**Background**

Coating plants watch film thickness with a quartz crystal that loses frequency as film lands on it. In long runs one crystal is spent before the run ends, and opening the chamber to change it loses the batch. We need a water-cooled carousel sensor head that hangs face down over the vapour source, 250 mm or more away, and brings up fresh crystals under vacuum.

**Goals**

- At least five crystals per pump-down, one exposed and connected, the others shaded.
- One full turn of the feedthrough, either way, brings the next crystal. It gives 50 N mm.
- With 50 W of radiant heat on the face, the crystal's seat stays within 15 K of the inlet water.
- Contact path under 1 ohm; insulation over 50 megohms.
- Crystals changed on a bench without opening the water circuit.
- Factory cost under €1,500 at 300 heads a year.

**Constraints**

- Crystals: 6 MHz, 13.97 x 0.28 mm. Their maker asks for a 14.2 mm seat, +0.1/-0.
- Closed head within a 100 mm circle up to 80 mm above its face; overall height under 300 mm; mass under 0.9 kg.
- Chamber bracket: two 4-40 UNC screws, 10.2 mm apart, into the face.
- Feedthrough: clamp coupling for a 4 mm shaft, about 240 mm above the face, its axis 8 degrees off the head's, mostly sideways to the water couplings.
- Water: 0.2 l/min, 30 °C at most, 4 bar. Particles of 2 mm must pass. Two miniature face-seal couplings, 9 mm head and 2.6 mm bore, arrive about 260 mm above the face from one side, 35 degrees off vertical. The chamber supplies gaskets and split nuts.
- Signal: SMA plug.
- Vacuum to 1e-8 mbar, dry bake at 130 °C, helium leak below 1e-9 mbar l/s. No grease or rubber.

**Design reasoning**

**What a full turn has to do**

The feedthrough gives one turn per crystal and 50 N mm. Five crystals would satisfy the run, but I take six: with an even number, two spring detents on opposite sides of the axis can find a dimple at every station. So one turn must become 60 degrees.

A Geneva drive does that directly. With a 66 mm wheel its centre distance is 33/cos 30° = 38.1 mm, and its slots reach in to 19 mm from the axis. They would run through the webs between the crystal seats, where I need the retainer's screws. I choose spur gears instead: module 0.5, 22 teeth driving 132. The pitch diameters are 11 and 66 mm and the centres 38.5 mm apart.

The seats lie on a 42 mm circle. A 36 mm circle would not do: the inner tweezer scallop would reach 18 - 7.1 - 1.5 = 9.4 mm from the axis and cut into the 20 mm hub. At 42 mm the webs between seats are 21 - 14.2 = 6.8 mm wide. Wheel and pinion together span 78 mm over their tips, so the base becomes a 79.6 mm disc, with the carousel's axis 5 mm off centre to balance the pinion.

**Getting heat out of something that turns**

The face takes 50 W. At 0.2 l/min the water warms by 50/(0.0033 x 4186) = 3.6 K. The 8 mm window is 1% of the face, so the exposed crystal sees about 0.5 W. I have drawn the base in 304L, which brazes and welds cleanly and can be scrubbed, rather than copper; the price is a warmer face, which the seat's limit doesn't allow, as the check shows.

The base is 7 mm thick. A 12 mm plate would give the channel more room but add 25 cm³, about 0.2 kg, and take the head over 0.9 kg. A 3 x 3 mm horseshoe channel is milled from the face, crosses between axle and window, and is closed by a 1.5 mm laser-cut lid welded onto a ledge. The tube ends stand 0.5 mm into it, which leaves 2.5 mm.

The carousel must pass its half watt to this base. A ball bearing would touch at points only, so the carousel lies on a 22 mm flange of the axle, and the flange lies on the base. The axle is silvered phosphor bronze: it runs dry, conducts heat, and returns the crystal's current. Weight alone, about 2 N, is a poor contact force. The two detent plungers therefore push down on the hub's end, 5.3 N each when seated. I estimate 11 K/W from seat to water, so about 5.5 K. The face's own 50 W must also cross into the water. In so short a channel I expect about 1,600 W/m²K, over 12 x 164 mm of wall: 50/(1,600 x 0.00197) = 16 K.

**Detents that must not jam**

Each plunger pushes a 3 mm ceramic ball into a 90 degree dimple 7 mm from the axis. With friction 0.2, as in air, the side force to leave the dimple is 5.3 x 1.5/(1 - 0.2 x 1.5) = 11.4 N per ball. Two balls at 7 mm make 159 N mm; with about 40 N mm of drag and the 6:1 gears that is 33 N mm at the shaft. The spring stiffens as the ball climbs, and I estimate up to 42.

A ball that slides bare in its bore would jam from a friction of 0.41, so the plungers are bought with bonded MoS2 on ball and bore. Between stations the ball rides flat steel with 8.8 N, about 2.4 GPa by Hertz. The carousel is therefore 420 stainless, with the hub's end induction-hardened and the bore relieved inside that end so that honing stays in soft steel.

**One wire for six crystals**

A wire to each crystal would wind up, since the carousel has no end stop. Instead each crystal has its own insulated button, and one fixed wiper presses on the button above the window. The other five are disconnected. Button, stud and a three-leaf spring lead to the crystal's back. Pairs of alumina insulators hold the stud in a 2.5 mm laser-cut retainer. The springs are hard-rolled 301, gilded, which needs no heat treatment after forming.

The wire runs up a post over the window to a press-in SMA jack. The return goes through crystal ledge, carousel, axle, bridge and post to the jack's shell.

**A frame that comes apart above the water**

Hanging the upper works on the water tubes would load thin tubing and tie the crystals to the plumbing. I stand the bridge on the axle instead, held by one vented M4 screw. Its forked tongue lies in a keyway of the bearing block with 0.5 mm beneath it, so it is kept from turning without resting on the block. The block sits on two columns, which sleeve the tubes.

Base, columns, block and tubes are brazed in one furnace run; the bearing seats are reamed afterwards, because the furnace moves them. The 316L glands are welded on last so that their sealing beads stay hard. The tubes are 4 x 0.5 mm, bent at 15 mm radius to meet the sloping couplings.

The spindle could run in dry-lubricated ball bearings, but for one slow turn per crystal the cost aim settles it: turned PEEK bushes. A bought universal joint takes up the feedthrough's angle. Over a full turn its speed ripple cancels, so the station is unaffected.

The cover is a top and a sleeve joined by four screws. It drops over the works, rests on the bridge and overlaps the base by 5.5 mm; an M3 clamp screw in the base's rim holds it. I set it out lifted by 31 mm. For service it goes about 80 mm up the tubes, then bridge and carousel come off the axle.

**Processes and order of assembly**

At 300 a year nothing justifies moulds. Round pieces are turned, the bridge and block milled, flat pieces laser-cut, the teeth hobbed. The insulators, 4,200 a year, are pressed and fired.

1. Weld the lid, braze the frame, and the post into the bridge, weld the glands, leak-test.
2. Ream; press in axle, bushes and plug.
3. Place the pinion, pass the spindle with its joint down through it, fit clip and set screw.
4. Build the contacts on the retainer, load the crystals, screw it down, lower the carousel into mesh.
5. Fit plungers, wiper, wire and jack to the bridge on the bench, wash it, and screw it to the axle.
6. Put the cover top over the post, pin the drive shaft, bring the sleeve up from below, and fit its screws and the clamp screw.

**Check against the brief**

- Crystals: met, six; one exposed and connected, the other five shaded by the closed base.
- One turn per crystal, either way: met by the 6:1 gears. Smooth passage of the wiper both ways is to be tested.
- Torque: 33 worked, up to 42 N mm estimated against 50; to be tested.
- Seat temperature: missed on paper, 3.6 + 16 + 5.5, about 25 K against 15, before any rise within the steel. The base can't be released in 304L as drawn: it must become copper, with more than 16/(15 - 3.6 - 5.5) = 2.7 times the channel wall, since the 1,600 W/m²K counts on a short channel and may fall in a longer one. How much wall that takes, its room between window, axle and screw holes, the pressure drop, and a lid joint and braze that suit copper have to be worked out.
- Contact resistance, insulation and helium leak: to be tested.
- Crystal change with the water circuit closed: met.
- Crystal seat: met at 14.2 mm nominal; the +0.1/-0 is to be measured on the milled seats.
- Circle: met, 88.4 mm over the clamp screw's head. Height: met, about 265 mm. Mass: met as drawn, 0.79 kg against 0.9; copper adds about 30 cm³ x 1 g/cm³ = 0.03 kg, and the larger channel's effect has to be worked out.
- Bracket, shaft tip, glands and SMA: met, with holes 10.2 mm apart, a 4 mm tip 237 mm up, and 9 mm heads with 2.6 mm bores 263 mm up at 35 degrees. Coupling angle: met at 7.8 degrees, where the shaft clears the nearer water tube by about 1.4 mm; at 5 degrees the same way it would touch the tube. The 1.4 mm is nominal: half a degree of tube lean takes 140 x 0.0087 = 1.2 mm, so the brazed tubes need a tolerance before release.
- Water: met for particles, 2.5 mm at the narrowest. Strength at 4 bar is to be tested with the leak check.
- Vacuum and bake: materials chosen for both; outgassing is to be tested. No grease or rubber: met, with PEEK bushes and a dry-lubricated joint and plungers.
- Cost: not costed; quotes at 300 a year have to be set against the €1,500 first. The PEEK bushes, laser-cut lid and retainer, and bought joint and plungers serve it.

Besides the seat temperature, three weak spots remain. The brazed tubes are soft: at 170 MPa yield and a section modulus of 4.3 mm³, about 3 N at a gland, 225 mm above the block, bends one. Each gland must be held while its coupling is tightened, and the head carried by its base. The detents centre the carousel with an estimated 50 to 60 N mm in vacuum against about 40 of drag, which is a thin margin. Both must be measured in vacuum before release; if it fails, the drag at the axle's flange must come down, since stiffer springs would cost shaft torque. And no plain plunger may replace the dry-lubricated ones.

design.py (build123d, millimetres) builds the pieces and their assembly, and ends with product, the parts list, where each made piece names the folder of its shop programs. Its other words: bodies: what moves as one, the first standing still; joins: how the copies of a body hold; joints: a tree, each at 0 in the pose drawn; after: joints that move first; holds_by: the pair that keeps a setting, or hand, or load; lifts_off: kept on by its weight, or free to be pulled out; stops: copies that meet at the end of a range; loops: pins that close a linkage; couples: gears, screws, belts and cables; followers: pushed along until they touch; order: each copy with the way it comes from, and how far; show: about six seconds of the product at work; comes_out: pulls right out; bends: pressed aside as the other moves; part_of: the larger machine; yearly: how many are made in a year; spec: the ratings, loads, sizes and flows of such a product; harnesses: wires and cables with their ends, holds and runs, cut to length; tolerances: datums, sizes and fits that matter, by piece.

FILE: design.py
"""Water-cooled six-crystal carousel sensor head for a quartz thickness monitor."""
from math import atan, cos, hypot, pi, radians, sin, sqrt, tan

from build123d import *


EDGE = 0.3  # edge break
PLAY = 0.05  # running fits, off the shaft
BRAZE = 0.1  # braze gap, on diameter
SCREW_PLAY = 0.4  # clearance holes
CORNER_R = 3.5  # milled inside corners

# Gears: one turn of the pinion is one station
MODULE, WHEEL_TEETH, PINION_TEETH, PRESSURE_ANGLE, BACKLASH, GEAR_T = 0.5, 132, 22, 20, 0.04, 6
WHEEL_Y = 5
PINION_Y = WHEEL_Y - MODULE * (WHEEL_TEETH + PINION_TEETH) / 2
PINION_HUB_D, PINION_HUB_H = 9.5, 5
GRUB_D, GRUB_L, GRUB_Z = 2, 2.5, GEAR_T + PINION_HUB_H / 2  # set screw
STATIONS, STATION_R = 6, 21
WINDOW_Y = WHEEL_Y + STATION_R

# Base and water circuit
BASE_D, BASE_T = 79.6, 7
LID_W, LID_T, LID_PLAY = 5, 1.5, 0.2
CHANNEL_W, CHANNEL_H, CHANNEL_Y = 3, 3, 14
WINDOW_D, WINDOW_MOUTH_D, WINDOW_ANGLE = 8, 15, 60
MOUNT_X, MOUNT_Y, MOUNT_THREAD, MOUNT_L = 5.1, -15, 2.85, 4.6  # two 4-40 UNC holes in the face for the chamber's bracket
TUBE_D, TUBE_X, TUBE_Y, TUBE_TOE, TUBE_BEND_R = 4, 11, -30, 1.5, 15
TUBE_WALL, SOCKET_H = 0.5, 3
COLUMN_D, COLUMN_FLARE, SADDLE_H = 5.5, 0.6, 8
TUBE_LEGS = [(143, 90), (76, 81), (30, 55)]  # length to the next corner, slope
GLAND_BORE, GLAND_MOUTH_D, GLAND_BEAD_R = 2.6, 5, 1  # miniature face seal; gasket and split nut belong to the chamber's coupling
GLAND_STEPS, GLAND_BEVEL = [(TUBE_D, 12), (5.8, 3.5), (9, 2.5), (7.5, 1.5)], 0.5  # weld stub, neck, head, nose
GLAND_L = sum(length for _, length in GLAND_STEPS)

# Bearings
SHAFT_D = 5
BUSH_D, BUSH_L, BUSH_FLANGE_D, BUSH_FLANGE_T = 7, 4, 9, 1
BUSH_GRIP, BUSH_BORE = 0.08, 5.15  # pressing in closes the bore to 5.06
PRESS_GRIP, PLUG_T = 0.03, 2.5  # the plug keeps vapour out of the lower bush
AXLE_D, AXLE_FOOT_L, AXLE_SEAT_H = 8, 6.8, 2
THRUST_D, THRUST_T = 22, 1  # the axle's flange takes the carousel's thrust, heat and return current
AXLE_SCREW, AXLE_SCREW_L, AXLE_TAP_L, AXLE_HOLE, HEAD_ROOM_D, HEAD_ROOM_H = 4, 12, 10, 4.5, 7.5, 4.4

# Carousel
WHEEL_Z = BASE_T + THRUST_T
HUB_D, HUB_H, STEP_D, STEP_H = 20, 19.3, 64, 0.6
RELIEF_D, RELIEF_H, BORE_LEAD = 9, 2.5, 0.6  # the relief keeps the bore out of the hardened end
TWEEZER_D = 3  # two scallops at each seat, which also vent it past the retainer
CRYSTAL_D, CRYSTAL_T, SEAT_D, APERTURE_D, LEDGE_T = 13.97, 0.28, 14.2, 11, 0.6  # crystal seat 14.2
RETAINER_T, RETAINER_CORE_D, LOBE_D, LOBE_ROOT_R, LUG_D, LUG_R, LUG_SCREW = 2.5, 51, 16, 1, 7, 26, 3
INSULATOR_D, INSULATOR_T, BUTTON_D, BUTTON_H = 10, 2, 7.5, 2.5
SPIGOT_D, SPIGOT_H, SPIGOT_HOLE, SHANK_D, SHANK_L, SHANK_HOLE = 5, 1, 5.2, 3, 5.5, 3.2
STUD_D, STUD_L, STUD_HOLE, WASHER_D, WASHER_H, NUT_H = 2, 9, 2.2, 5, 0.5, 1.6
BUTTON_KEY, BUTTON_KEY_H = 1.5, 1.2  # hexagon socket that holds the stud against its nut
RETAINER_Z = WHEEL_Z + GEAR_T
BUTTON_TOP = RETAINER_Z + RETAINER_T + INSULATOR_T + BUTTON_H

# Bridge, bearing block and detents
BRIDGE_Z, BOSS_H, ARM_W = 28.5, 1, 12
BRIDGE_T, EAR_X, EAR_W = 9, -14, 16
BRIDGE_TOP, BOSS_Z = BRIDGE_Z + BRIDGE_T, BRIDGE_Z - BOSS_H
AXLE_L = BOSS_Z + AXLE_SEAT_H - WHEEL_Z
COLUMN_L = BRIDGE_Z + SADDLE_H - BASE_T
WING_X = sqrt((BASE_D / 2 - ARM_W / 2) ** 2 - WINDOW_Y**2)  # the wings and the block's nose centre the cover over the base
BLOCK_BACK_Y, BLOCK_SIDE_Y, NOSE_W, NOSE_Y = -28.5, -34, 8, -39.5
BLOCK_BACK_R = 34  # the carousel lifts out past it
KEYWAY_H, TONGUE_T, TONGUE_Y, TONGUE_GAP = 3, 2.5, -28, 7  # the bridge's forked tongue lies in the block
DETENT_R, DIMPLE_H, DIMPLE_ANGLE = 7, 1.2, 90
PLUNGER_D, PLUNGER_L, COLLAR_D, COLLAR_T, COLLAR_HOLE, BALL_D = 4, 5, 4.6, 1, 4.7, 3
BALL_Z = WHEEL_Z + HUB_H - DIMPLE_H + BALL_D / 2 / sin(radians(DIMPLE_ANGLE / 2))
BALL_OUT = BOSS_Z - BALL_Z + BALL_D / 2  # what the seated ball has left of its stroke of 1

# Leaf springs: length to the next corner, slope
FOIL_T, WIPER_T, LEAF_BEND_R = 0.05, 0.15, 0.6
CRYSTAL_DROP = GEAR_T - INSULATOR_T - FOIL_T - LEDGE_T - CRYSTAL_T
CRYSTAL_LEGS = [(2.8, 0), (CRYSTAL_DROP / sin(radians(48)), -48), (0.7, 0)]
CRYSTAL_EYE_D, CRYSTAL_LEAVES, CRYSTAL_LEAF_W = 4.8, 3, 2
WIPER_DROP = BRIDGE_Z - INSULATOR_T - WIPER_T - BUTTON_TOP
WIPER_LEGS = [(4.5, 0), (WIPER_DROP / sin(radians(27)), -27), (2, 0), (13, 13)]  # a shallow ramp for each way of turning
WIPER_EYE_D, WIPER_W, TAG_L = 8, 3, 9  # the solder tag does not flex

# Drive: the shaft leans on its universal joint toward the feedthrough that carries its tip
JOINT_Z, JOINT_D, JOINT_HALF, PIN_D, PIN_AT = 63, 8, 14, 1.5, 4
TIP_D, TIP_L, DRIVE_L, LEAN_LEFT, LEAN_FRONT = 4, 6, 170, 7.2, 3
STUB_D = TIP_D - 0.02  # slip fit in the joint and the coupling
STUB_L, SPINDLE_Z, FLAT_DEPTH, FLAT_L = 8, 3, 0.5, 5
FORK_H, PRONG_W, CROSS_W, TRUNNION_D = 3.5, 3.2, 4.2, 2
STUB_AT = JOINT_HALF - STUB_L
SPINDLE_L = JOINT_Z - STUB_AT - SPINDLE_Z
FLAT_AT, FLAT_R = WHEEL_Z + GRUB_Z - SPINDLE_Z, SHAFT_D / 2 - FLAT_DEPTH
CLIP_D, CLIP_T, CLIP_GROOVE_W, CLIP_Z = 4, 0.7, 0.75, 26.7  # DIN 6799

COVER_TOP, COVER_T, COVER_WEB, COVER_RIM = 70, 5, 1.5, 0.5
SLEEVE_D, SLEEVE_BORE, SLEEVE_H = 82.4, 80.4, 37
NOTCH_W, NOTCH_Y, NOTCH_R = 33, -26, 3
COVER_SCREWS, COVER_SCREW, COVER_SCREW_L, COVER_HEAD_D, COVER_HOLE = 4, 1.6, 4, 3, 1.8
WELL_D = 12
RECESS_D, SLEEVE_LEAD = 74, 0.7
CLAMP_SCREW, CLAMP_PITCH, CLAMP_L, CLAMP_Z, CLAMP_ANGLE, CLAMP_TURNS = 3, 0.5, 6, 4, 135, 2  # slackened by these turns
SLOT_W, SLOT_H, SLOT_FLARE = CLAMP_SCREW + SCREW_PLAY, 4.5, 1  # the sleeve drops over the clamp screw
POST_D, POST_L, POST_TIP_D, POST_TAPER_L, POST_FOOT_D, POST_FOOT_L = 11.5, 29, 8, 3, 8, 4.8
POST_BORE, POST_MOUTH_D = 4.8, 6
JACK_D, JACK_L, JACK_SEAT_L, JACK_PIN_L = 5, 5.5, 7, 2
COVER_D, COVER_Z = SLEEVE_BORE - 2 * PLAY, COVER_TOP - COVER_T
COVER_TRAVEL = COVER_TOP - COVER_WEB - BRIDGE_TOP
WING_T = BRIDGE_T + COVER_WEB - COVER_T  # the shut cover's rim lies on the wings
SLEEVE_HOLE_Z = SLEEVE_H + COVER_RIM - COVER_T / 2

UP = (Align.CENTER, Align.CENTER, Align.MIN)
FLIP, FORWARD = Rot(180, 0, 0), Rot(90, 0, 0)  # z turned down, z turned to -y
SEATS = PolarLocations(STATION_R, STATIONS, 90).locations
LUGS = PolarLocations(LUG_R, STATIONS).locations
DIMPLES = PolarLocations(DETENT_R, STATIONS, 90).locations
DETENTS = [(0, WHEEL_Y - DETENT_R), (0, WHEEL_Y + DETENT_R)]
SCALLOPS = [p * Pos(side * SEAT_D / 2, 0) for p in SEATS for side in (-1, 1)]
CLAMP_AT = Rot(0, 0, CLAMP_ANGLE) * Pos(BASE_D / 2, 0, CLAMP_Z) * Rot(0, 90, 0)
TUBES = [(-TUBE_X, TUBE_Y), (TUBE_X, TUBE_Y)]
MOUNTS = [(-MOUNT_X, MOUNT_Y), (MOUNT_X, MOUNT_Y)]


def rim_places(r, z):
    """The cover screws' places, z pointing outward."""
    return [Pos(0, 0, z) * p * Rot(0, 90, 0) for p in PolarLocations(r, COVER_SCREWS, 45).local_locations]


def stepped(steps, z=0):
    """A round body of (diameter, length) steps, rising from z."""
    with BuildPart(mode=Mode.PRIVATE) as body:
        for d, length in steps:
            with Locations((0, 0, z)):
                Cylinder(d / 2, length, align=UP)
            z += length
    return body.part


def holes(places, d, z, length):
    """Takes upright holes out of the piece being built, rising from z."""
    plug = stepped([(d, length)], z)
    with Locations(*places):
        add(plug, mode=Mode.SUBTRACT)


def rims(body, d):
    """The circular edges of one diameter, from the lowest up."""
    return body.edges().filter_by(GeomType.CIRCLE).filter_by(lambda e: abs(2 * e.radius - d) < 1e-4).sort_by(Axis.Z)


def corners(legs, z=0):
    points = [(0, z)]
    for length, slope in legs:
        x, z = points[-1]
        points.append((x + length * cos(radians(slope)), z + length * sin(radians(slope))))
    return points


def leaf(legs, width, t):
    """A bent strip that starts along +x, its underside on z = 0."""
    with BuildPart(mode=Mode.PRIVATE) as strip:
        with BuildLine(Plane.XZ):
            FilletPolyline(corners(legs, t / 2), radius=LEAF_BEND_R + t / 2)
        with BuildSketch(Plane.YZ):
            Rectangle(width, t, align=(Align.CENTER, Align.MIN))
        sweep()
    return strip.part


def gear_outline(teeth):
    """Involute spur teeth, the first on +x."""
    pitch_r = MODULE * teeth / 2
    base_r = pitch_r * cos(radians(PRESSURE_ANGLE))
    root_r, tip_r = pitch_r - 1.25 * MODULE, pitch_r + MODULE
    foot_r = max(root_r, base_r)

    def involute(r):
        roll = sqrt(max(r / base_r, 1) ** 2 - 1)
        return roll - atan(roll)

    def flank(tooth, side, r):
        half = pi / 2 / teeth - BACKLASH / 2 / pitch_r + involute(pitch_r) - involute(r)
        angle = 2 * pi * tooth / teeth + side * half
        return r * cos(angle), r * sin(angle)

    edges = []
    for n in range(teeth):
        for side in (-1, 1):
            edges.append(Edge.make_three_point_arc(*[flank(n, side, r) for r in (foot_r, pitch_r, tip_r)]))
            if foot_r > root_r:
                edges.append(Edge.make_line(flank(n, side, root_r), flank(n, side, foot_r)))
        edges.append(Edge.make_line(flank(n, -1, tip_r), flank(n, 1, tip_r)))
        edges.append(Edge.make_line(flank(n, 1, root_r), flank(n + 1, -1, root_r)))
    return Face(Wire(edges))


def channel_path():
    """From one tube round the rim, across between axle and window, and back to the other."""
    r = hypot(TUBE_X, TUBE_Y)
    x = sqrt(r**2 - CHANNEL_Y**2)
    with BuildLine(mode=Mode.PRIVATE) as path:
        RadiusArc(TUBES[0], (-x, CHANNEL_Y), r)
        Line((-x, CHANNEL_Y), (x, CHANNEL_Y))
        RadiusArc((x, CHANNEL_Y), TUBES[1], r)
    return path.wire()


def channel_strip(width):
    return Face(channel_path().offset_2d(width / 2))


def make_base():
    rebate, channel = channel_strip(LID_W), channel_strip(CHANNEL_W)
    with BuildPart() as base:
        Cylinder(BASE_D / 2, BASE_T, align=UP)
        chamfer(rims(base, BASE_D), EDGE)
        extrude(rebate, LID_T, dir=(0, 0, 1), mode=Mode.SUBTRACT)
        extrude(channel, LID_T + CHANNEL_H, dir=(0, 0, 1), mode=Mode.SUBTRACT)
        with Locations(Pos(0, WINDOW_Y) * FLIP):
            CounterSinkHole(WINDOW_D / 2, WINDOW_MOUTH_D / 2, counter_sink_angle=WINDOW_ANGLE)
        holes([(0, WHEEL_Y)], AXLE_D, 0, BASE_T)
        holes([(0, PINION_Y)], BUSH_D, 0, BASE_T)
        holes(TUBES, COLUMN_D + BRAZE, BASE_T - SOCKET_H, SOCKET_H)
        holes(MOUNTS, MOUNT_THREAD, 0, MOUNT_L)
        holes([CLAMP_AT], CLAMP_SCREW, -CLAMP_L, CLAMP_L + EDGE)
    return base.part


def make_channel_lid():
    strip = channel_strip(LID_W - LID_PLAY)
    with BuildPart() as lid:
        extrude(strip, LID_T, dir=(0, 0, 1))
    return lid.part


def make_column():
    """Sleeves a water tube, and carries the bearing block."""
    with BuildPart() as column:
        add(stepped([(COLUMN_D, SOCKET_H + COLUMN_L)], -SOCKET_H))
        Cone(COLUMN_D / 2 + COLUMN_FLARE, COLUMN_D / 2, COLUMN_FLARE, align=UP)
        Hole((TUBE_D + BRAZE) / 2)
    return column.part


def make_plug():
    with BuildPart() as plug:
        Cylinder((BUSH_D + PRESS_GRIP) / 2, PLUG_T, align=UP)
        chamfer(rims(plug, BUSH_D + PRESS_GRIP)[-1], EDGE)
    return plug.part


def make_axle():
    with BuildPart() as axle:
        add(stepped([(AXLE_D + PRESS_GRIP, AXLE_FOOT_L), (THRUST_D, THRUST_T), (AXLE_D - PLAY, AXLE_L)], -AXLE_FOOT_L - THRUST_T))
        chamfer([rims(axle, AXLE_D + PRESS_GRIP)[0], rims(axle, AXLE_D - PLAY)[-1]], EDGE)
        holes([(0, 0)], AXLE_SCREW, AXLE_L - AXLE_TAP_L, AXLE_TAP_L)
    return axle.part


def make_water_tube():
    with BuildPart() as tube:
        with BuildLine(Plane.XZ):
            FilletPolyline(corners(TUBE_LEGS), radius=TUBE_BEND_R)
        with BuildSketch():
            Circle(TUBE_D / 2)
            Circle(TUBE_D / 2 - TUBE_WALL, mode=Mode.SUBTRACT)
        sweep()
    return tube.part


def make_gland():
    (_, stub_l), (neck_d, _), (head_d, _), (nose_d, _) = GLAND_STEPS
    with BuildPart() as gland:
        add(stepped(GLAND_STEPS))
        chamfer(rims(gland, neck_d)[0], EDGE)
        chamfer(rims(gland, head_d), GLAND_BEVEL)
        fillet(rims(gland, nose_d)[-1], GLAND_BEAD_R)
        with Locations((0, 0, GLAND_L)):
            CounterSinkHole(GLAND_BORE / 2, GLAND_MOUTH_D / 2, counter_sink_angle=90)
        holes([(0, 0)], TUBE_D - 2 * TUBE_WALL, 0, stub_l)
    return gland.part


def block_outline():
    half = [(TUBE_X, BLOCK_BACK_Y), (TUBE_X, BLOCK_SIDE_Y), (NOSE_W / 2, NOSE_Y)]
    with BuildSketch(mode=Mode.PRIVATE) as plan:
        Polygon(*[(-x, y) for x, y in half], *half[::-1], align=None)
        with Locations((0, WHEEL_Y)):
            Circle(BLOCK_BACK_R, mode=Mode.SUBTRACT)
    return plan.face()


def make_bearing_block():
    with BuildPart() as block:
        extrude(block_outline(), BRIDGE_T, dir=(0, 0, 1))
        with Locations((0, PINION_Y, BRIDGE_T - KEYWAY_H)):
            Box(ARM_W + PLAY, 2 * BUSH_D, KEYWAY_H, align=UP, mode=Mode.SUBTRACT)
        holes(TUBES, TUBE_D + BRAZE, 0, BRIDGE_T)
        holes(TUBES, COLUMN_D + BRAZE, 0, SADDLE_H)
        holes([(0, PINION_Y)], BUSH_D, 0, BRIDGE_T)
    return block.part


def bridge_outline():
    with BuildSketch(mode=Mode.PRIVATE) as plan:
        with Locations((0, PINION_Y)):
            Rectangle(ARM_W, WINDOW_Y - PINION_Y, align=(Align.CENTER, Align.MIN))
        with Locations((0, WHEEL_Y)):
            Circle(HUB_D / 2)
        with Locations((0, WINDOW_Y)):
            SlotCenterToCenter(2 * WING_X, ARM_W)
        along_arm = plan.vertices().filter_by(lambda v: abs(abs(v.X) - ARM_W / 2) < 1e-4)
        fillet(along_arm.filter_by_position(Axis.Y, TONGUE_Y, WINDOW_Y), CORNER_R)
    return plan.face()


def make_bridge():
    with BuildPart() as bridge:
        extrude(bridge_outline(), BRIDGE_T, dir=(0, 0, 1))
        with Locations((0, WHEEL_Y, -BOSS_H)):
            Cylinder(HUB_D / 2, BOSS_H, align=UP)
        with Locations((0, WINDOW_Y, WING_T)), PolarLocations(ARM_W / 2, 2):
            Box(BASE_D / 2, ARM_W + 2 * CORNER_R, BRIDGE_T, align=(Align.MIN, Align.CENTER, Align.MIN), mode=Mode.SUBTRACT)
        with Locations((EAR_X, WINDOW_Y, RETAINER_T)):  # the ear takes the same contact as the retainer
            Box(EAR_W, ARM_W + 2 * CORNER_R, BRIDGE_T, align=UP, mode=Mode.SUBTRACT)
        with Locations((0, TONGUE_Y)):
            Box(ARM_W, ARM_W, BRIDGE_T - TONGUE_T, align=(Align.CENTER, Align.MAX, Align.MIN), mode=Mode.SUBTRACT)
        holes([(0, PINION_Y)], TONGUE_GAP, 0, BRIDGE_T)
        holes([(0, WINDOW_Y)], BUSH_D, 0, BRIDGE_T)
        holes([(0, WINDOW_Y)], POST_FOOT_D + BRAZE, BRIDGE_T - POST_FOOT_L, POST_FOOT_L)
        holes([(EAR_X, WINDOW_Y)], SPIGOT_HOLE, 0, BRIDGE_T)
        with Locations((0, WHEEL_Y, BRIDGE_T)):
            CounterBoreHole(AXLE_HOLE / 2, HEAD_ROOM_D / 2, HEAD_ROOM_H)
        holes([(0, WHEEL_Y)], AXLE_D, -BOSS_H, AXLE_SEAT_H)
        with Locations(*[Pos(x, y, -BOSS_H) * FLIP for x, y in DETENTS]):
            CounterBoreHole(PLUNGER_D / 2, COLLAR_HOLE / 2, COLLAR_T)
    return bridge.part


def make_signal_post():
    with BuildPart() as post:
        add(stepped([(POST_FOOT_D, POST_FOOT_L), (POST_D, POST_L - POST_TAPER_L)], -POST_FOOT_L))
        chamfer(rims(post, POST_FOOT_D)[0], EDGE)
        with Locations((0, 0, POST_L - POST_TAPER_L)):
            Cone(POST_D / 2, POST_TIP_D / 2, POST_TAPER_L, align=UP)
        with Locations(Pos(0, 0, -POST_FOOT_L) * FLIP):
            CounterSinkHole(POST_BORE / 2, POST_MOUTH_D / 2, counter_sink_angle=90)
        holes([(0, 0)], JACK_D, POST_L - JACK_SEAT_L, JACK_SEAT_L)
    return post.part


def make_bush():
    with BuildPart() as bush:
        add(stepped([(BUSH_FLANGE_D, BUSH_FLANGE_T), (BUSH_D + BUSH_GRIP, BUSH_L)], -BUSH_FLANGE_T))
        chamfer(rims(bush, BUSH_D + BUSH_GRIP)[-1], EDGE)
        Hole(BUSH_BORE / 2)
    return bush.part


def make_carousel():
    with BuildPart() as wheel:
        extrude(gear_outline(WHEEL_TEETH), GEAR_T - STEP_H, dir=(0, 0, 1))
        add(stepped([(STEP_D, GEAR_T), (HUB_D, HUB_H - GEAR_T)]))
        with Locations((0, 0, HUB_H)):
            CounterBoreHole(AXLE_D / 2, RELIEF_D / 2, RELIEF_H)
        chamfer(rims(wheel, HUB_D)[-1], EDGE)
        chamfer(rims(wheel, AXLE_D)[0], BORE_LEAD)
        holes(SEATS, APERTURE_D, 0, GEAR_T)
        holes(SEATS, SEAT_D, LEDGE_T, GEAR_T)
        holes(SCALLOPS, TWEEZER_D, LEDGE_T, GEAR_T)
        holes(LUGS, LUG_SCREW, 0, GEAR_T)
        with Locations((0, 0, HUB_H - DIMPLE_H)), Locations(*DIMPLES):
            Cone(0, DIMPLE_H * tan(radians(DIMPLE_ANGLE / 2)), DIMPLE_H, align=UP, mode=Mode.SUBTRACT)
    return wheel.part


def make_retainer():
    with BuildPart() as plate:
        with BuildSketch() as plan:
            Circle(RETAINER_CORE_D / 2)
            with Locations(*[p * Rot(0, 0, 180) for p in SEATS]):
                Circle(LOBE_D / 2)
            with Locations(*[p * Rot(0, 0, 180) for p in LUGS]):
                Circle(LUG_D / 2)
            fillet(plan.vertices(), LOBE_ROOT_R)
            Circle(HUB_D / 2 + 0.1, mode=Mode.SUBTRACT)
        extrude(amount=RETAINER_T)
        holes(SEATS, SPIGOT_HOLE, 0, RETAINER_T)
        holes(LUGS, LUG_SCREW + SCREW_PLAY, 0, RETAINER_T)
    return plate.part


def make_insulator():
    with BuildPart() as bead:
        add(stepped([(SPIGOT_D, SPIGOT_H), (INSULATOR_D, INSULATOR_T)], -SPIGOT_H))
        chamfer(rims(bead, INSULATOR_D)[-1], EDGE)
        Hole(SHANK_HOLE / 2)
    return bead.part


def make_contact_button():
    with BuildPart() as button:
        add(stepped([(STUD_D, STUD_L - SHANK_L), (SHANK_D, SHANK_L), (BUTTON_D, BUTTON_H)], -STUD_L))
        chamfer([rims(button, STUD_D)[0], rims(button, BUTTON_D)[-1]], EDGE)
        with BuildSketch(Plane.XY.offset(BUTTON_H)):
            RegularPolygon(BUTTON_KEY / 2, 6, major_radius=False)
        extrude(amount=-BUTTON_KEY_H, mode=Mode.SUBTRACT)
    return button.part


def leaf_spring(eye_d, bore, t, legs, width, count):
    blade = leaf(legs, width, t)
    with BuildPart(mode=Mode.PRIVATE) as spring:
        Cylinder(eye_d / 2, t, align=UP)
        with PolarLocations(0, count):
            add(blade)
        Hole(bore / 2)
    return spring.part


def make_crystal_spring():
    return leaf_spring(CRYSTAL_EYE_D, STUD_HOLE, FOIL_T, CRYSTAL_LEGS, CRYSTAL_LEAF_W, CRYSTAL_LEAVES)


def make_wiper():
    with BuildPart() as wiper:
        add(leaf_spring(WIPER_EYE_D, STUD_HOLE, WIPER_T, WIPER_LEGS, WIPER_W, 1))
        Box(WIPER_W, TAG_L, WIPER_T, align=(Align.CENTER, Align.MIN, Align.MIN))
        Hole(STUD_HOLE / 2)
    return wiper.part


def make_pinion():
    with BuildPart() as pinion:
        extrude(gear_outline(PINION_TEETH), GEAR_T, dir=(0, 0, 1))
        Cylinder(PINION_HUB_D / 2, GEAR_T + PINION_HUB_H, align=UP)
        chamfer(rims(pinion, PINION_HUB_D)[-1], EDGE)
        Hole(SHAFT_D / 2)
        with Locations(Pos(0, 0, GRUB_Z) * FORWARD):
            Cylinder(GRUB_D / 2, PINION_HUB_D, align=UP, mode=Mode.SUBTRACT)
    return pinion.part


def make_spindle():
    with BuildPart() as spindle:
        add(stepped([(SHAFT_D - PLAY, SPINDLE_L - STUB_L), (STUB_D, STUB_L)]))
        chamfer([rims(spindle, SHAFT_D - PLAY)[0], rims(spindle, STUB_D)[-1]], EDGE)
        with BuildSketch(Plane.XY.offset(CLIP_Z - SPINDLE_Z)):
            Circle(SHAFT_D)
            Circle(CLIP_D / 2, mode=Mode.SUBTRACT)
        extrude(amount=CLIP_GROOVE_W, mode=Mode.SUBTRACT)
        with Locations(Pos(0, -FLAT_R, FLAT_AT) * FORWARD):
            Box(SHAFT_D, FLAT_L, FLAT_DEPTH, align=UP, mode=Mode.SUBTRACT)
        with Locations(Pos(0, 0, SPINDLE_L - PIN_AT) * Rot(0, 90, 0)):
            Hole(PIN_D / 2)
    return spindle.part


def make_drive_shaft():
    with BuildPart() as shaft:  # the tip goes into the 4 mm clamp coupling of a rotary feedthrough
        add(stepped([(STUB_D, STUB_L), (SHAFT_D, DRIVE_L - STUB_L - TIP_L), (STUB_D, TIP_L)]))
        chamfer([rims(shaft, STUB_D)[0], rims(shaft, STUB_D)[-1]], EDGE)
        with Locations(Pos(0, 0, PIN_AT) * FORWARD):
            Hole(PIN_D / 2)
    return shaft.part


def notch_outline():
    with BuildSketch(mode=Mode.PRIVATE) as notch:
        with Locations((0, NOTCH_Y)):
            RectangleRounded(NOTCH_W, SLEEVE_BORE / 2 + NOTCH_Y + NOTCH_R, NOTCH_R, align=(Align.CENTER, Align.MAX))
    return notch.face()


def make_cover_top():
    with BuildPart() as top:
        Cylinder(COVER_D / 2, COVER_T, align=UP)
        chamfer(rims(top, COVER_D), EDGE)
        extrude(notch_outline(), COVER_T, dir=(0, 0, 1), mode=Mode.SUBTRACT)
        holes([(0, 0)], RECESS_D, 0, COVER_T - COVER_WEB)
        holes([(0, WINDOW_Y)], WELL_D, 0, COVER_T)
        with Locations(*rim_places(COVER_D / 2, COVER_T / 2)):
            Hole(COVER_SCREW / 2, COVER_SCREW_L)
    return top.part


def make_cover_sleeve():
    half = [(SLOT_W / 2 + SLOT_FLARE, 0), (SLOT_W / 2, SLOT_FLARE), (SLOT_W / 2, SLOT_H)]
    with BuildPart() as sleeve:
        Cylinder(SLEEVE_D / 2, SLEEVE_H, align=UP)
        Hole(SLEEVE_BORE / 2)
        chamfer(rims(sleeve, SLEEVE_BORE)[0], SLEEVE_LEAD)
        with BuildSketch(Plane.YZ.rotated((0, 0, CLAMP_ANGLE))):
            Polygon(*half, *[(-x, z) for x, z in half[::-1]], align=None)
        extrude(amount=SLEEVE_D, mode=Mode.SUBTRACT)
        with Locations(*rim_places(SLEEVE_D / 2 + EDGE, SLEEVE_HOLE_Z)):
            CounterSinkHole(COVER_HOLE / 2, COVER_HEAD_D / 2 + EDGE, COVER_SCREW_L, 90)
    return sleeve.part


# Bought parts


def socket_screw(steps, z, key):
    with BuildPart() as screw:
        add(stepped(steps, z))
        with BuildSketch(screw.faces().sort_by(Axis.Z)[-1]):
            RegularPolygon(key / 2, 6, major_radius=False)
        extrude(amount=-0.6 * key, mode=Mode.SUBTRACT)
    return screw.part


def make_cover_screw():
    head_h = (COVER_HEAD_D - COVER_SCREW) / 2
    with BuildPart() as screw:
        add(stepped([(COVER_SCREW, COVER_SCREW_L)], -COVER_SCREW_L))
        with Locations((0, 0, -head_h)):
            Cone(COVER_SCREW / 2, COVER_HEAD_D / 2, head_h, align=UP)
        Box(COVER_HEAD_D, 0.4, 0.8, rotation=(0, 0, 30), mode=Mode.SUBTRACT)
    return screw.part


def make_nut():
    with BuildPart() as nut:
        with BuildSketch():
            RegularPolygon(4 / 2, 6, major_radius=False)
        extrude(amount=NUT_H)
        Hole(STUD_D / 2)
    return nut.part


def make_clip():
    with BuildPart() as clip:
        Cylinder(4.5, CLIP_T, align=UP)
        Hole(CLIP_D / 2)
        Box(5, 3.3, CLIP_T, align=(Align.MIN, Align.CENTER, Align.MIN), mode=Mode.SUBTRACT)
    return clip.part


def hollow(d, wall, length):
    with BuildPart() as tube:
        Cylinder(d / 2, length, align=UP)
        Hole(d / 2 - wall)
    return tube.part


def make_plunger():
    with BuildPart() as body:
        add(stepped([(COLLAR_D, COLLAR_T), (PLUNGER_D, PLUNGER_L)]))
        holes([(0, 0)], BALL_D + PLAY, 0, BALL_D + EDGE)
    return body.part


def make_joint_yoke():
    """Half of the universal joint about its centre, the prongs on x."""
    with BuildPart() as yoke:
        with BuildSketch(Plane.YZ):
            SlotCenterPoint((0, -FORK_H / 2), (0, 0), PRONG_W)
            with Locations((0, -FORK_H)):
                Rectangle(2 * JOINT_D, JOINT_HALF - FORK_H, align=(Align.CENTER, Align.MAX))
        extrude(amount=JOINT_D, both=True)
        Cylinder(JOINT_D / 2, 2 * JOINT_HALF, mode=Mode.INTERSECT)
        Box(CROSS_W + PLAY, JOINT_D, 2 * FORK_H, mode=Mode.SUBTRACT)
        Cylinder(TRUNNION_D / 2, JOINT_D, rotation=(0, 90, 0), mode=Mode.SUBTRACT)
        holes([(0, 0)], TIP_D, -JOINT_HALF, STUB_L)
        with Locations(Pos(0, 0, -STUB_AT - PIN_AT) * FORWARD):
            Hole(PIN_D / 2)
    return yoke.part


def make_joint_cross():
    with BuildPart() as cross:
        Box(CROSS_W, CROSS_W, CROSS_W)
        for turn in ((0, 90, 0), (90, 0, 0)):
            Cylinder((TRUNNION_D - PLAY) / 2, JOINT_D - EDGE, rotation=turn)
    return cross.part


def make_jack():
    """SMA jack, 1/4-36 UNS; its straight knurl holds it against the plug's nut."""
    flange_t, barrel_l = 1.5, 5.5
    with BuildPart() as jack:
        add(stepped([(1.3, JACK_PIN_L), (JACK_D, JACK_L), (POST_TIP_D, flange_t), (6.35, barrel_l)], -JACK_PIN_L - JACK_L))
        chamfer(rims(jack, POST_TIP_D)[-1], flange_t / 2)
        with Locations((0, 0, flange_t + barrel_l)):
            CounterBoreHole(0.5, 2.3, 2, 5)
    return jack.part

# Places
TUBE_AT = [Pos(x, y, BASE_T - SOCKET_H) * Rot(0, 0, -90 - TUBE_TOE * x / TUBE_X) for x, y in TUBES]
END_X, END_Z = corners(TUBE_LEGS)[-1]
GLAND_AT = [p * Pos(END_X, 0, END_Z) * Rot(0, 90 - TUBE_LEGS[-1][1], 0) for p in TUBE_AT]
WHEEL_AT = Pos(0, WHEEL_Y, WHEEL_Z)
CONTACT_AT = [WHEEL_AT * p * Pos(0, 0, GEAR_T) for p in SEATS] + [Pos(EAR_X, WINDOW_Y, BRIDGE_Z)]
LEAF_AT = [p * Pos(0, 0, -INSULATOR_T - t) for p, t in zip(CONTACT_AT, [FOIL_T] * STATIONS + [WIPER_T])]
JOINT_AT = Pos(0, PINION_Y, JOINT_Z)
CROSS_AT = JOINT_AT * Rot(0, -LEAN_LEFT, 0)
DRIVE_AT = CROSS_AT * Rot(LEAN_FRONT, 0, 0)
YOKE_AT = [JOINT_AT * Rot(0, 0, 90), DRIVE_AT * FLIP]
SLACK_AT = CLAMP_AT * Pos(0, 0, (SLEEVE_D - BASE_D) / 2 + CLAMP_TURNS * CLAMP_PITCH)

if __name__ == "__main__":
    tube, gland, bush, yoke = make_water_tube(), make_gland(), make_bush(), make_joint_yoke()
    insulator, button, spring, nut = make_insulator(), make_contact_button(), make_crystal_spring(), make_nut()
    crystal = stepped([(CRYSTAL_D, CRYSTAL_T)])
    pin, washer = hollow(PIN_D, 0.3, JOINT_D), hollow(WASHER_D, (WASHER_D - STUD_HOLE) / 2, WASHER_H)
    column, plunger, cover_screw = make_column(), make_plunger(), make_cover_screw()
    lug_screw = socket_screw([(LUG_SCREW, 6), (5.5, 3)], -6, 2.5)
    clamp_screw = socket_screw([(CLAMP_SCREW, CLAMP_L), (5.5, 3)], -CLAMP_L, 2.5)
    axle_screw = socket_screw([(AXLE_SCREW, AXLE_SCREW_L), (7, 4)], -AXLE_SCREW_L, 3)
    assembly = Compound(children=[
        Pos(0, 0, 0) * make_base(),  # Base-1
        Pos(0, 0, 0) * make_channel_lid(),  # Channel lid-1
        *[Pos(x, y, BASE_T) * column for x, y in TUBES],  # Column
        Pos(0, 0, BRIDGE_Z) * make_bearing_block(),  # Bearing block-1
        *[p * tube for p in TUBE_AT],  # Water tube
        *[p * gland for p in GLAND_AT],  # Gland
        Pos(0, 0, BRIDGE_Z) * make_bridge(),  # Bridge-1
        Pos(0, WINDOW_Y, BRIDGE_TOP) * make_signal_post(),  # Signal post-1
        Pos(0, WINDOW_Y, BRIDGE_TOP + POST_L) * make_jack(),  # Coaxial jack-1
        Pos(0, PINION_Y, BASE_T) * FLIP * bush,  # Bush-1
        Pos(0, PINION_Y, BRIDGE_Z) * bush,  # Bush-2
        Pos(0, WINDOW_Y, BRIDGE_Z) * bush,  # Bush-3
        Pos(0, PINION_Y, 0) * make_plug(),  # Plug-1
        WHEEL_AT * make_axle(),  # Axle-1
        Pos(0, WHEEL_Y, BRIDGE_TOP - HEAD_ROOM_H) * axle_screw,  # Axle screw-1
        WHEEL_AT * make_carousel(),  # Carousel-1
        *[WHEEL_AT * p * Pos(0, 0, LEDGE_T) * crystal for p in SEATS],  # Crystal
        WHEEL_AT * Pos(0, 0, GEAR_T) * make_retainer(),  # Retainer-1
        *[WHEEL_AT * p * Pos(0, 0, GEAR_T + RETAINER_T) * lug_screw for p in LUGS],  # Retainer screw
        *[p * Pos(0, 0, RETAINER_T) * insulator for p in CONTACT_AT],  # Insulator
        *[p * FLIP * insulator for p in CONTACT_AT],  # Insulator
        *[p * Pos(0, 0, RETAINER_T + INSULATOR_T) * button for p in CONTACT_AT],  # Contact button
        *[p * spring for p in LEAF_AT[:STATIONS]],  # Crystal spring
        LEAF_AT[-1] * make_wiper(),  # Wiper-1
        *[p * Pos(0, 0, -WASHER_H) * washer for p in LEAF_AT],  # Wave washer
        *[p * Pos(0, 0, -WASHER_H - NUT_H) * nut for p in LEAF_AT],  # Nut
        *[Pos(x, y, BALL_Z) * Sphere(BALL_D / 2) for x, y in DETENTS],  # Detent ball
        *[Pos(x, y, BOSS_Z) * plunger for x, y in DETENTS],  # Detent plunger
        Pos(0, PINION_Y, WHEEL_Z) * make_pinion(),  # Pinion-1
        Pos(0, PINION_Y - FLAT_R - GRUB_L, WHEEL_Z + GRUB_Z) * FORWARD * socket_screw([(GRUB_D, GRUB_L)], -GRUB_L, 0.9),  # Set screw-1
        Pos(0, PINION_Y, SPINDLE_Z) * make_spindle(),  # Spindle-1
        Pos(0, PINION_Y, CLIP_Z) * Rot(0, 0, 90) * make_clip(),  # E-clip-1
        *[p * yoke for p in YOKE_AT],  # Joint yoke
        CROSS_AT * make_joint_cross(),  # Joint cross-1
        *[p * Pos(0, JOINT_D / 2, -STUB_AT - PIN_AT) * FORWARD * pin for p in YOKE_AT],  # Cross pin
        DRIVE_AT * Pos(0, 0, STUB_AT) * make_drive_shaft(),  # Drive shaft-1
        Pos(0, 0, COVER_Z) * make_cover_top(),  # Cover top-1
        Pos(0, 0, COVER_TOP - COVER_RIM - SLEEVE_H) * make_cover_sleeve(),  # Cover sleeve-1
        *[p * cover_screw for p in rim_places(SLEEVE_D / 2, COVER_Z + COVER_T / 2)],  # Cover screw
        SLACK_AT * clamp_screw,  # Clamp screw-1
    ])


def copies(name, last, first=1):
    return [f"{name}-{n}" for n in range(first, last + 1)]


def point(place, x=0, y=0, z=0):
    """A point of that place, in the product's frame."""
    return list((place * Pos(x, y, z)).position)


def way(place, x=0, y=0, z=0):
    """A direction of that place, in the product's frame."""
    return list((place * Pos(x, y, z)).position - place.position)


def put(names, side, travel=15):
    return {"put": [names] if isinstance(names, str) else names, "from": side, "travel": travel}


def made(name, material, finish="stainless steel", **more):
    return {name: {"folder": name.lower().replace(" ", "_"), "material": material, "finish": finish, **more}}


def bought(name, sold_as, material="stainless steel 304", finish="stainless steel", **more):
    return {name: {"bought": sold_as, "material": material, "finish": finish, **more}}


def thread(d, pitch, start, end):
    return [{"male": True, "d": d, "pitch": pitch, "from": [0, 0, -start], "to": [0, 0, -end]}]


ABOVE, BELOW, FRONT = [0, 0, 1], [0, 0, -1], [0, -1, 0]
PLUNGER = "press-in ball plunger 4 x 6 with collar, ceramic ball 3, stroke 1, 4 to 10 N, ball and bore dry-lubricated with bonded MoS2"
UNIVERSAL = "miniature universal joint 8 x 28, bores 4, pin holes 1.5, dry-lubricated"
LOWER_INSULATORS = copies("Insulator", len(CONTACT_AT) + STATIONS, len(CONTACT_AT) + 1)
CENTRE, SWING = point(JOINT_AT), hypot(LEAN_LEFT, LEAN_FRONT)
CLAMPED, UNSCREWED = 360 * CLAMP_TURNS, 360 * (CLAMP_TURNS - CLAMP_L / CLAMP_PITCH)
TAG_AT = point(LEAF_AT[-1], y=TAG_L - WIPER_W / 2, z=-0.2)

product = {
    "name": "Six-crystal carousel sensor head",
    "yearly": 300,
    "part_of": "vacuum coating chamber with rotary feedthrough",
    "pieces": {
        **made("Base", "stainless steel 304L"),
        **made("Channel lid", "stainless steel 304L"),
        **made("Column", "stainless steel 304L"),
        **made("Bearing block", "stainless steel 304L"),
        **made("Plug", "stainless steel 304"),
        **made("Axle", "phosphor bronze", "silver"),
        **made("Water tube", "stainless steel 304L"),
        **made("Gland", "stainless steel 316L"),
        **made("Bridge", "stainless steel 304L"),
        **made("Signal post", "stainless steel 304L"),
        **made("Bush", "PEEK", "#b8a88a plastic"),
        **made("Carousel", "stainless steel 420"),
        **made("Retainer", "stainless steel 304"),
        **made("Insulator", "ceramic Al2O3", "white ceramic"),
        **made("Contact button", "stainless steel 304", "silver"),
        **made("Crystal spring", "stainless spring steel 301", "gold", flexible=True),
        **made("Wiper", "stainless spring steel 301", "gold", flexible=True),
        **made("Pinion", "stainless steel 17-4PH", "silver"),
        **made("Spindle", "stainless steel 304"),
        **made("Drive shaft", "stainless steel 304"),
        **made("Cover top", "stainless steel 304"),
        **made("Cover sleeve", "stainless steel 304"),
        **bought("Crystal", "quartz monitor crystal 6 MHz, 14 mm, gold electrodes", "quartz glass", "gold", grams=0.1),
        **bought("Coaxial jack", "SMA jack, press-in with knurled shank 5, solder pin", grams=3),
        **bought("Joint yoke", UNIVERSAL),
        **bought("Joint cross", UNIVERSAL),
        # Screws in blind holes have a vent along their axis, which is not drawn
        **bought("Axle screw", "vented silvered socket screw ISO 4762 M4x12", finish="silver", threads=thread(AXLE_SCREW, 0.7, 0, AXLE_SCREW_L)),
        **bought("Clamp screw", "vented silvered socket screw ISO 4762 M3x6", finish="silver", threads=thread(CLAMP_SCREW, CLAMP_PITCH, 0, CLAMP_L)),
        **bought("Cover screw", "slotted countersunk screw ISO 2009 M1.6x4", threads=thread(COVER_SCREW, 0.35, 0.7, COVER_SCREW_L)),
        **bought("Retainer screw", "ISO4762 M3x6", finish="silver"),  # silvered, so that clean threads don't gall
        **bought("Nut", "ISO4032 M2"),
        **bought("Wave washer", "DIN137 M2", "stainless spring steel 301"),
        **bought("Set screw", "ISO4026 M2x2.5"),
        **bought("Detent plunger", PLUNGER),
        **bought("Detent ball", PLUNGER, "ceramic Si3N4", "black ceramic"),
        **bought("E-clip", "DIN6799 4"),
        **bought("Cross pin", "spring pin ISO 8752 1.5 x 8"),
    },
    # Press fits in the base's H7 seats
    "tolerances": {name: {"features": [{"at": [(d + PRESS_GRIP) / 2, 0, z], "size": "h6", "ra": 0.8}]}
                   for name, d, z in (("Axle", AXLE_D, -THRUST_T - AXLE_FOOT_L / 2), ("Plug", BUSH_D, PLUG_T / 2))},
    "bodies": {
        "frame": ["Base-1"],
        "carousel": ["Carousel-1", "Retainer-1", *LOWER_INSULATORS,
                     *[c for name in ("Crystal", "Crystal spring", "Insulator", "Contact button", "Wave washer", "Nut", "Retainer screw")
                       for c in copies(name, STATIONS)]],
        "spindle": ["Spindle-1", "Pinion-1", "Set screw-1", "E-clip-1", "Joint yoke-1", "Cross pin-1"],
        "cross": ["Joint cross-1"],
        "shaft": ["Drive shaft-1", "Joint yoke-2", "Cross pin-2"],
        "ball": ["Detent ball-1"],
        "rear ball": ["Detent ball-2"],
        "cover": ["Cover top-1", "Cover sleeve-1", *copies("Cover screw", COVER_SCREWS)],
        "clamp": ["Clamp screw-1"],
    },
    "joins": [
        ["Channel lid-1", "Base-1", "weld"],  # laser butt weld all round, through to the ledge
        # Nickel braze in one vacuum furnace run; a mandrel through the pilots of the bush seats keeps block and base in line
        *[[f"Column-{n}", other, "braze"] for n in (1, 2) for other in ("Base-1", "Bearing block-1", f"Water tube-{n}")],
        ["Signal post-1", "Bridge-1", "braze"],
        *[[f"Gland-{n}", f"Water tube-{n}", "weld"] for n in (1, 2)],  # butt welds after the furnace, so that the beads stay hard
        ["Axle-1", "Base-1", "press"], ["Plug-1", "Base-1", "press"],
        ["Bush-1", "Base-1", "press"], ["Bush-2", "Bearing block-1", "press"],
        ["Bush-3", "Bridge-1", "press"],  # keeps the signal wire off the bridge's edge
        ["Coaxial jack-1", "Signal post-1", "press"],
        *[[c, "Bridge-1", "press"] for c in copies("Detent plunger", 2)],
        ["Cross pin-1", "Joint yoke-1", "press"], ["Cross pin-1", "Spindle-1", "press"],
        ["Cross pin-2", "Joint yoke-2", "press"], ["Cross pin-2", "Drive shaft-1", "press"],
    ],
    "joints": [
        {"name": "drive", "type": "hinge", "on": "frame", "moves": "shaft", "at": CENTRE, "axis": way(DRIVE_AT, z=1)},
        {"name": "pinion", "type": "hinge", "on": "frame", "moves": "spindle", "at": [0, PINION_Y, WHEEL_Z], "axis": ABOVE},
        # The range is the cross's swing at this lean; the free joint bends further
        {"name": "cross", "type": "hinge", "on": "spindle", "moves": "cross", "at": CENTRE, "axis": FRONT,
         "range": [-LEAN_LEFT - SWING, SWING - LEAN_LEFT]},
        {"name": "index", "type": "hinge", "on": "frame", "moves": "carousel", "at": [0, WHEEL_Y, WHEEL_Z], "axis": ABOVE,
         "holds_by": ["Detent ball-1", "Carousel-1"]},
        # The two detents also press the carousel onto the axle's cooled flange
        {"name": "detent", "type": "slide", "on": "frame", "moves": "ball", "at": [*DETENTS[0], BALL_Z], "axis": ABOVE, "range": [0, BALL_OUT]},
        {"name": "rear detent", "type": "slide", "on": "frame", "moves": "rear ball", "at": [*DETENTS[1], BALL_Z], "axis": ABOVE,
         "range": [0, BALL_OUT]},
        # A loose can: let go, it drops onto the bridge, and the clamp screw then holds its sleeve against the base.
        # For a crystal change it is lifted off its guides, 50 further up the stalks; bridge and carousel then lift off the axle
        {"name": "cover", "type": "slide", "on": "frame", "moves": "cover", "at": [0, 0, COVER_Z], "axis": ABOVE,
         "range": [-COVER_TRAVEL, 0], "lifts_off": True, "holds_by": "posed"},
        {"name": "clamp", "type": "screw", "on": "frame", "moves": "clamp", "at": point(CLAMP_AT), "axis": way(CLAMP_AT, z=-1),
         "pitch": CLAMP_PITCH, "range": [UNSCREWED, CLAMPED], "after": {"cover": -COVER_TRAVEL}, "comes_out": True},
    ],
    "stops": [{"joint": "cover", "at": -COVER_TRAVEL, "between": ["Cover top-1", "Bridge-1"]},
              {"joint": "clamp", "at": CLAMPED, "between": ["Clamp screw-1", "Cover sleeve-1"]}],
    "loops": [{"between": ["cross", "shaft"], "at": point(DRIVE_AT, x=3), "axis": way(DRIVE_AT, x=1)}],
    "couples": [{"follows": "index", "drive": "pinion", "ratio": -PINION_TEETH / WHEEL_TEETH, "between": ["Carousel-1", "Pinion-1"]}],
    "followers": [{"joint": "detent", "between": ["Detent ball-1", "Carousel-1"], "toward": -1},
                  {"joint": "rear detent", "between": ["Detent ball-2", "Carousel-1"], "toward": -1}],
    "bends": [["Wiper-1", c] for c in copies("Contact button", STATIONS)],
    "harnesses": [{
        "name": "Signal", "after": "Coaxial jack-1",  # soldered on the bench, jack first; the bridge is then washed
        "ends": {"jack": {"on": "Coaxial jack-1", "by": "solder", "out": BELOW,
                          "at": [0, WINDOW_Y, BRIDGE_TOP + POST_L - JACK_L - JACK_PIN_L]},
                 "wiper": {"on": "Wiper-1", "by": "solder", "out": [1, 0, 0], "at": TAG_AT}},
        "runs": [["jack", 50, [0, WINDOW_Y, BRIDGE_TOP], [0, WINDOW_Y, BOSS_Z], "wiper"]],
        "wires": [["XTAL", "jack.1", "wiper.1", "AWG28 white PTFE", 0.01]],  # the return runs through the metal to the jack's shell
    }],
    "order": [
        {"put": ["Base-1"]},
        put("Channel lid-1", BELOW), put(copies("Column", 2), ABOVE), put("Bearing block-1", ABOVE),
        put(copies("Water tube", 2), ABOVE, 40),
        *[put(c, way(p, z=1)) for c, p in zip(copies("Gland", 2), GLAND_AT)],
        put("Axle-1", ABOVE),
        # Each bush is drawn home by a bolt through the two open seats
        {"put": ["Bush-2"], "path": [[0, 0, -6], [0, -20, 0]]},
        {"put": ["Bush-1"], "path": [[0, 0, 6], [0, -20, 0]]},
        put("Plug-1", BELOW),
        put("Pinion-1", FRONT),
        {"group": "drive", "steps": [
            {"put": ["Joint yoke-1", "Joint cross-1", "Joint yoke-2"]},
            put("Spindle-1", BELOW), put("Cross pin-1", way(YOKE_AT[0], y=1))]},
        put("@drive", ABOVE, 45), put("E-clip-1", FRONT), put("Set screw-1", FRONT),
        {"group": "contacts", "steps": [
            {"put": ["Retainer-1"]},
            put(copies("Insulator", STATIONS), ABOVE), put(LOWER_INSULATORS, BELOW),
            put(copies("Contact button", STATIONS), ABOVE), put(copies("Crystal spring", STATIONS), BELOW),
            put(copies("Wave washer", STATIONS), BELOW), put(copies("Nut", STATIONS), BELOW)]},
        {"group": "carousel", "steps": [
            {"put": ["Carousel-1"]},
            put(copies("Crystal", STATIONS), ABOVE, 25), put("@contacts", ABOVE, 25), put(copies("Retainer screw", STATIONS), ABOVE, 25)]},
        put("@carousel", ABOVE, 35),
        {"group": "bridge", "steps": [
            {"put": ["Bridge-1"]},
            put("Signal post-1", ABOVE), put("Bush-3", BELOW),
            *[put([f"Detent plunger-{n}", f"Detent ball-{n}"], BELOW) for n in (1, 2)],
            put("Insulator-7", ABOVE), put("Insulator-14", BELOW), put("Contact button-7", ABOVE),
            put("Wiper-1", BELOW), put("Wave washer-7", BELOW), put("Nut-7", BELOW), put("Coaxial jack-1", ABOVE)]},
        {"put": ["@bridge"], "path": [[0, 0, 5], [0, 80, 0]]},
        put("Axle screw-1", ABOVE, 20),
        {"put": ["Cover top-1"], "path": [[0, 0, 15], [0, 30, 0]]},
        put("Drive shaft-1", way(DRIVE_AT, z=1)), put("Cross pin-2", way(DRIVE_AT, y=-1)),
        put("Cover sleeve-1", BELOW, 70),
        *[put(c, way(p, z=1)) for c, p in zip(copies("Cover screw", COVER_SCREWS), rim_places(SLEEVE_D / 2, 0))],
        put("Clamp screw-1", way(CLAMP_AT, z=1)),
    ],
    "show": [{"move": {"drive": 360}, "seconds": 1.5}, {"move": {"drive": 720}, "seconds": 1.5},
             {"move": {"cover": -COVER_TRAVEL}, "seconds": 0.8}, {"move": {"clamp": CLAMPED}, "seconds": 0.4},
             {"move": {"drive": 1080}, "seconds": 0.8},
             {"move": {"clamp": 0}, "seconds": 0.4}, {"move": {"cover": 0}, "seconds": 0.8}],
    "spec": {
        "mates": [["Carousel-1", "crystal seat", point(WHEEL_AT * p, z=LEDGE_T), ABOVE] for p in SEATS]
        + [["Crystal-1", "crystal"], ["Base-1", "holes 10.2"], ["Coaxial jack-1", "SMA"], ["Drive shaft-1", "shaft end 4"]]
        + [[c, "miniature face seal"] for c in copies("Gland", 2)],
        "wetted": ["Base-1", "Channel lid-1", *copies("Column", 2), *copies("Water tube", 2), *copies("Gland", 2)],
        "meets": ["water"], "mbar": 1e-8, "bake_c": 130, "bar": 4, "grams": 790,
        "flows": [{"of": "water", "bar": 4, "bore": 2.5,
                   "in": point(GLAND_AT[0], z=GLAND_L - 2),
                   "out": point(GLAND_AT[1], z=GLAND_L - 2)}],
        "work": [{"drive": "drive", "by": "motor", "out": "index", "travel": 360 / STATIONS, "rated": 50}],  # the feedthrough's motor
    },
}
product["spec"]["vacuum"] = [f"{name}-1" for name in product["pieces"]]
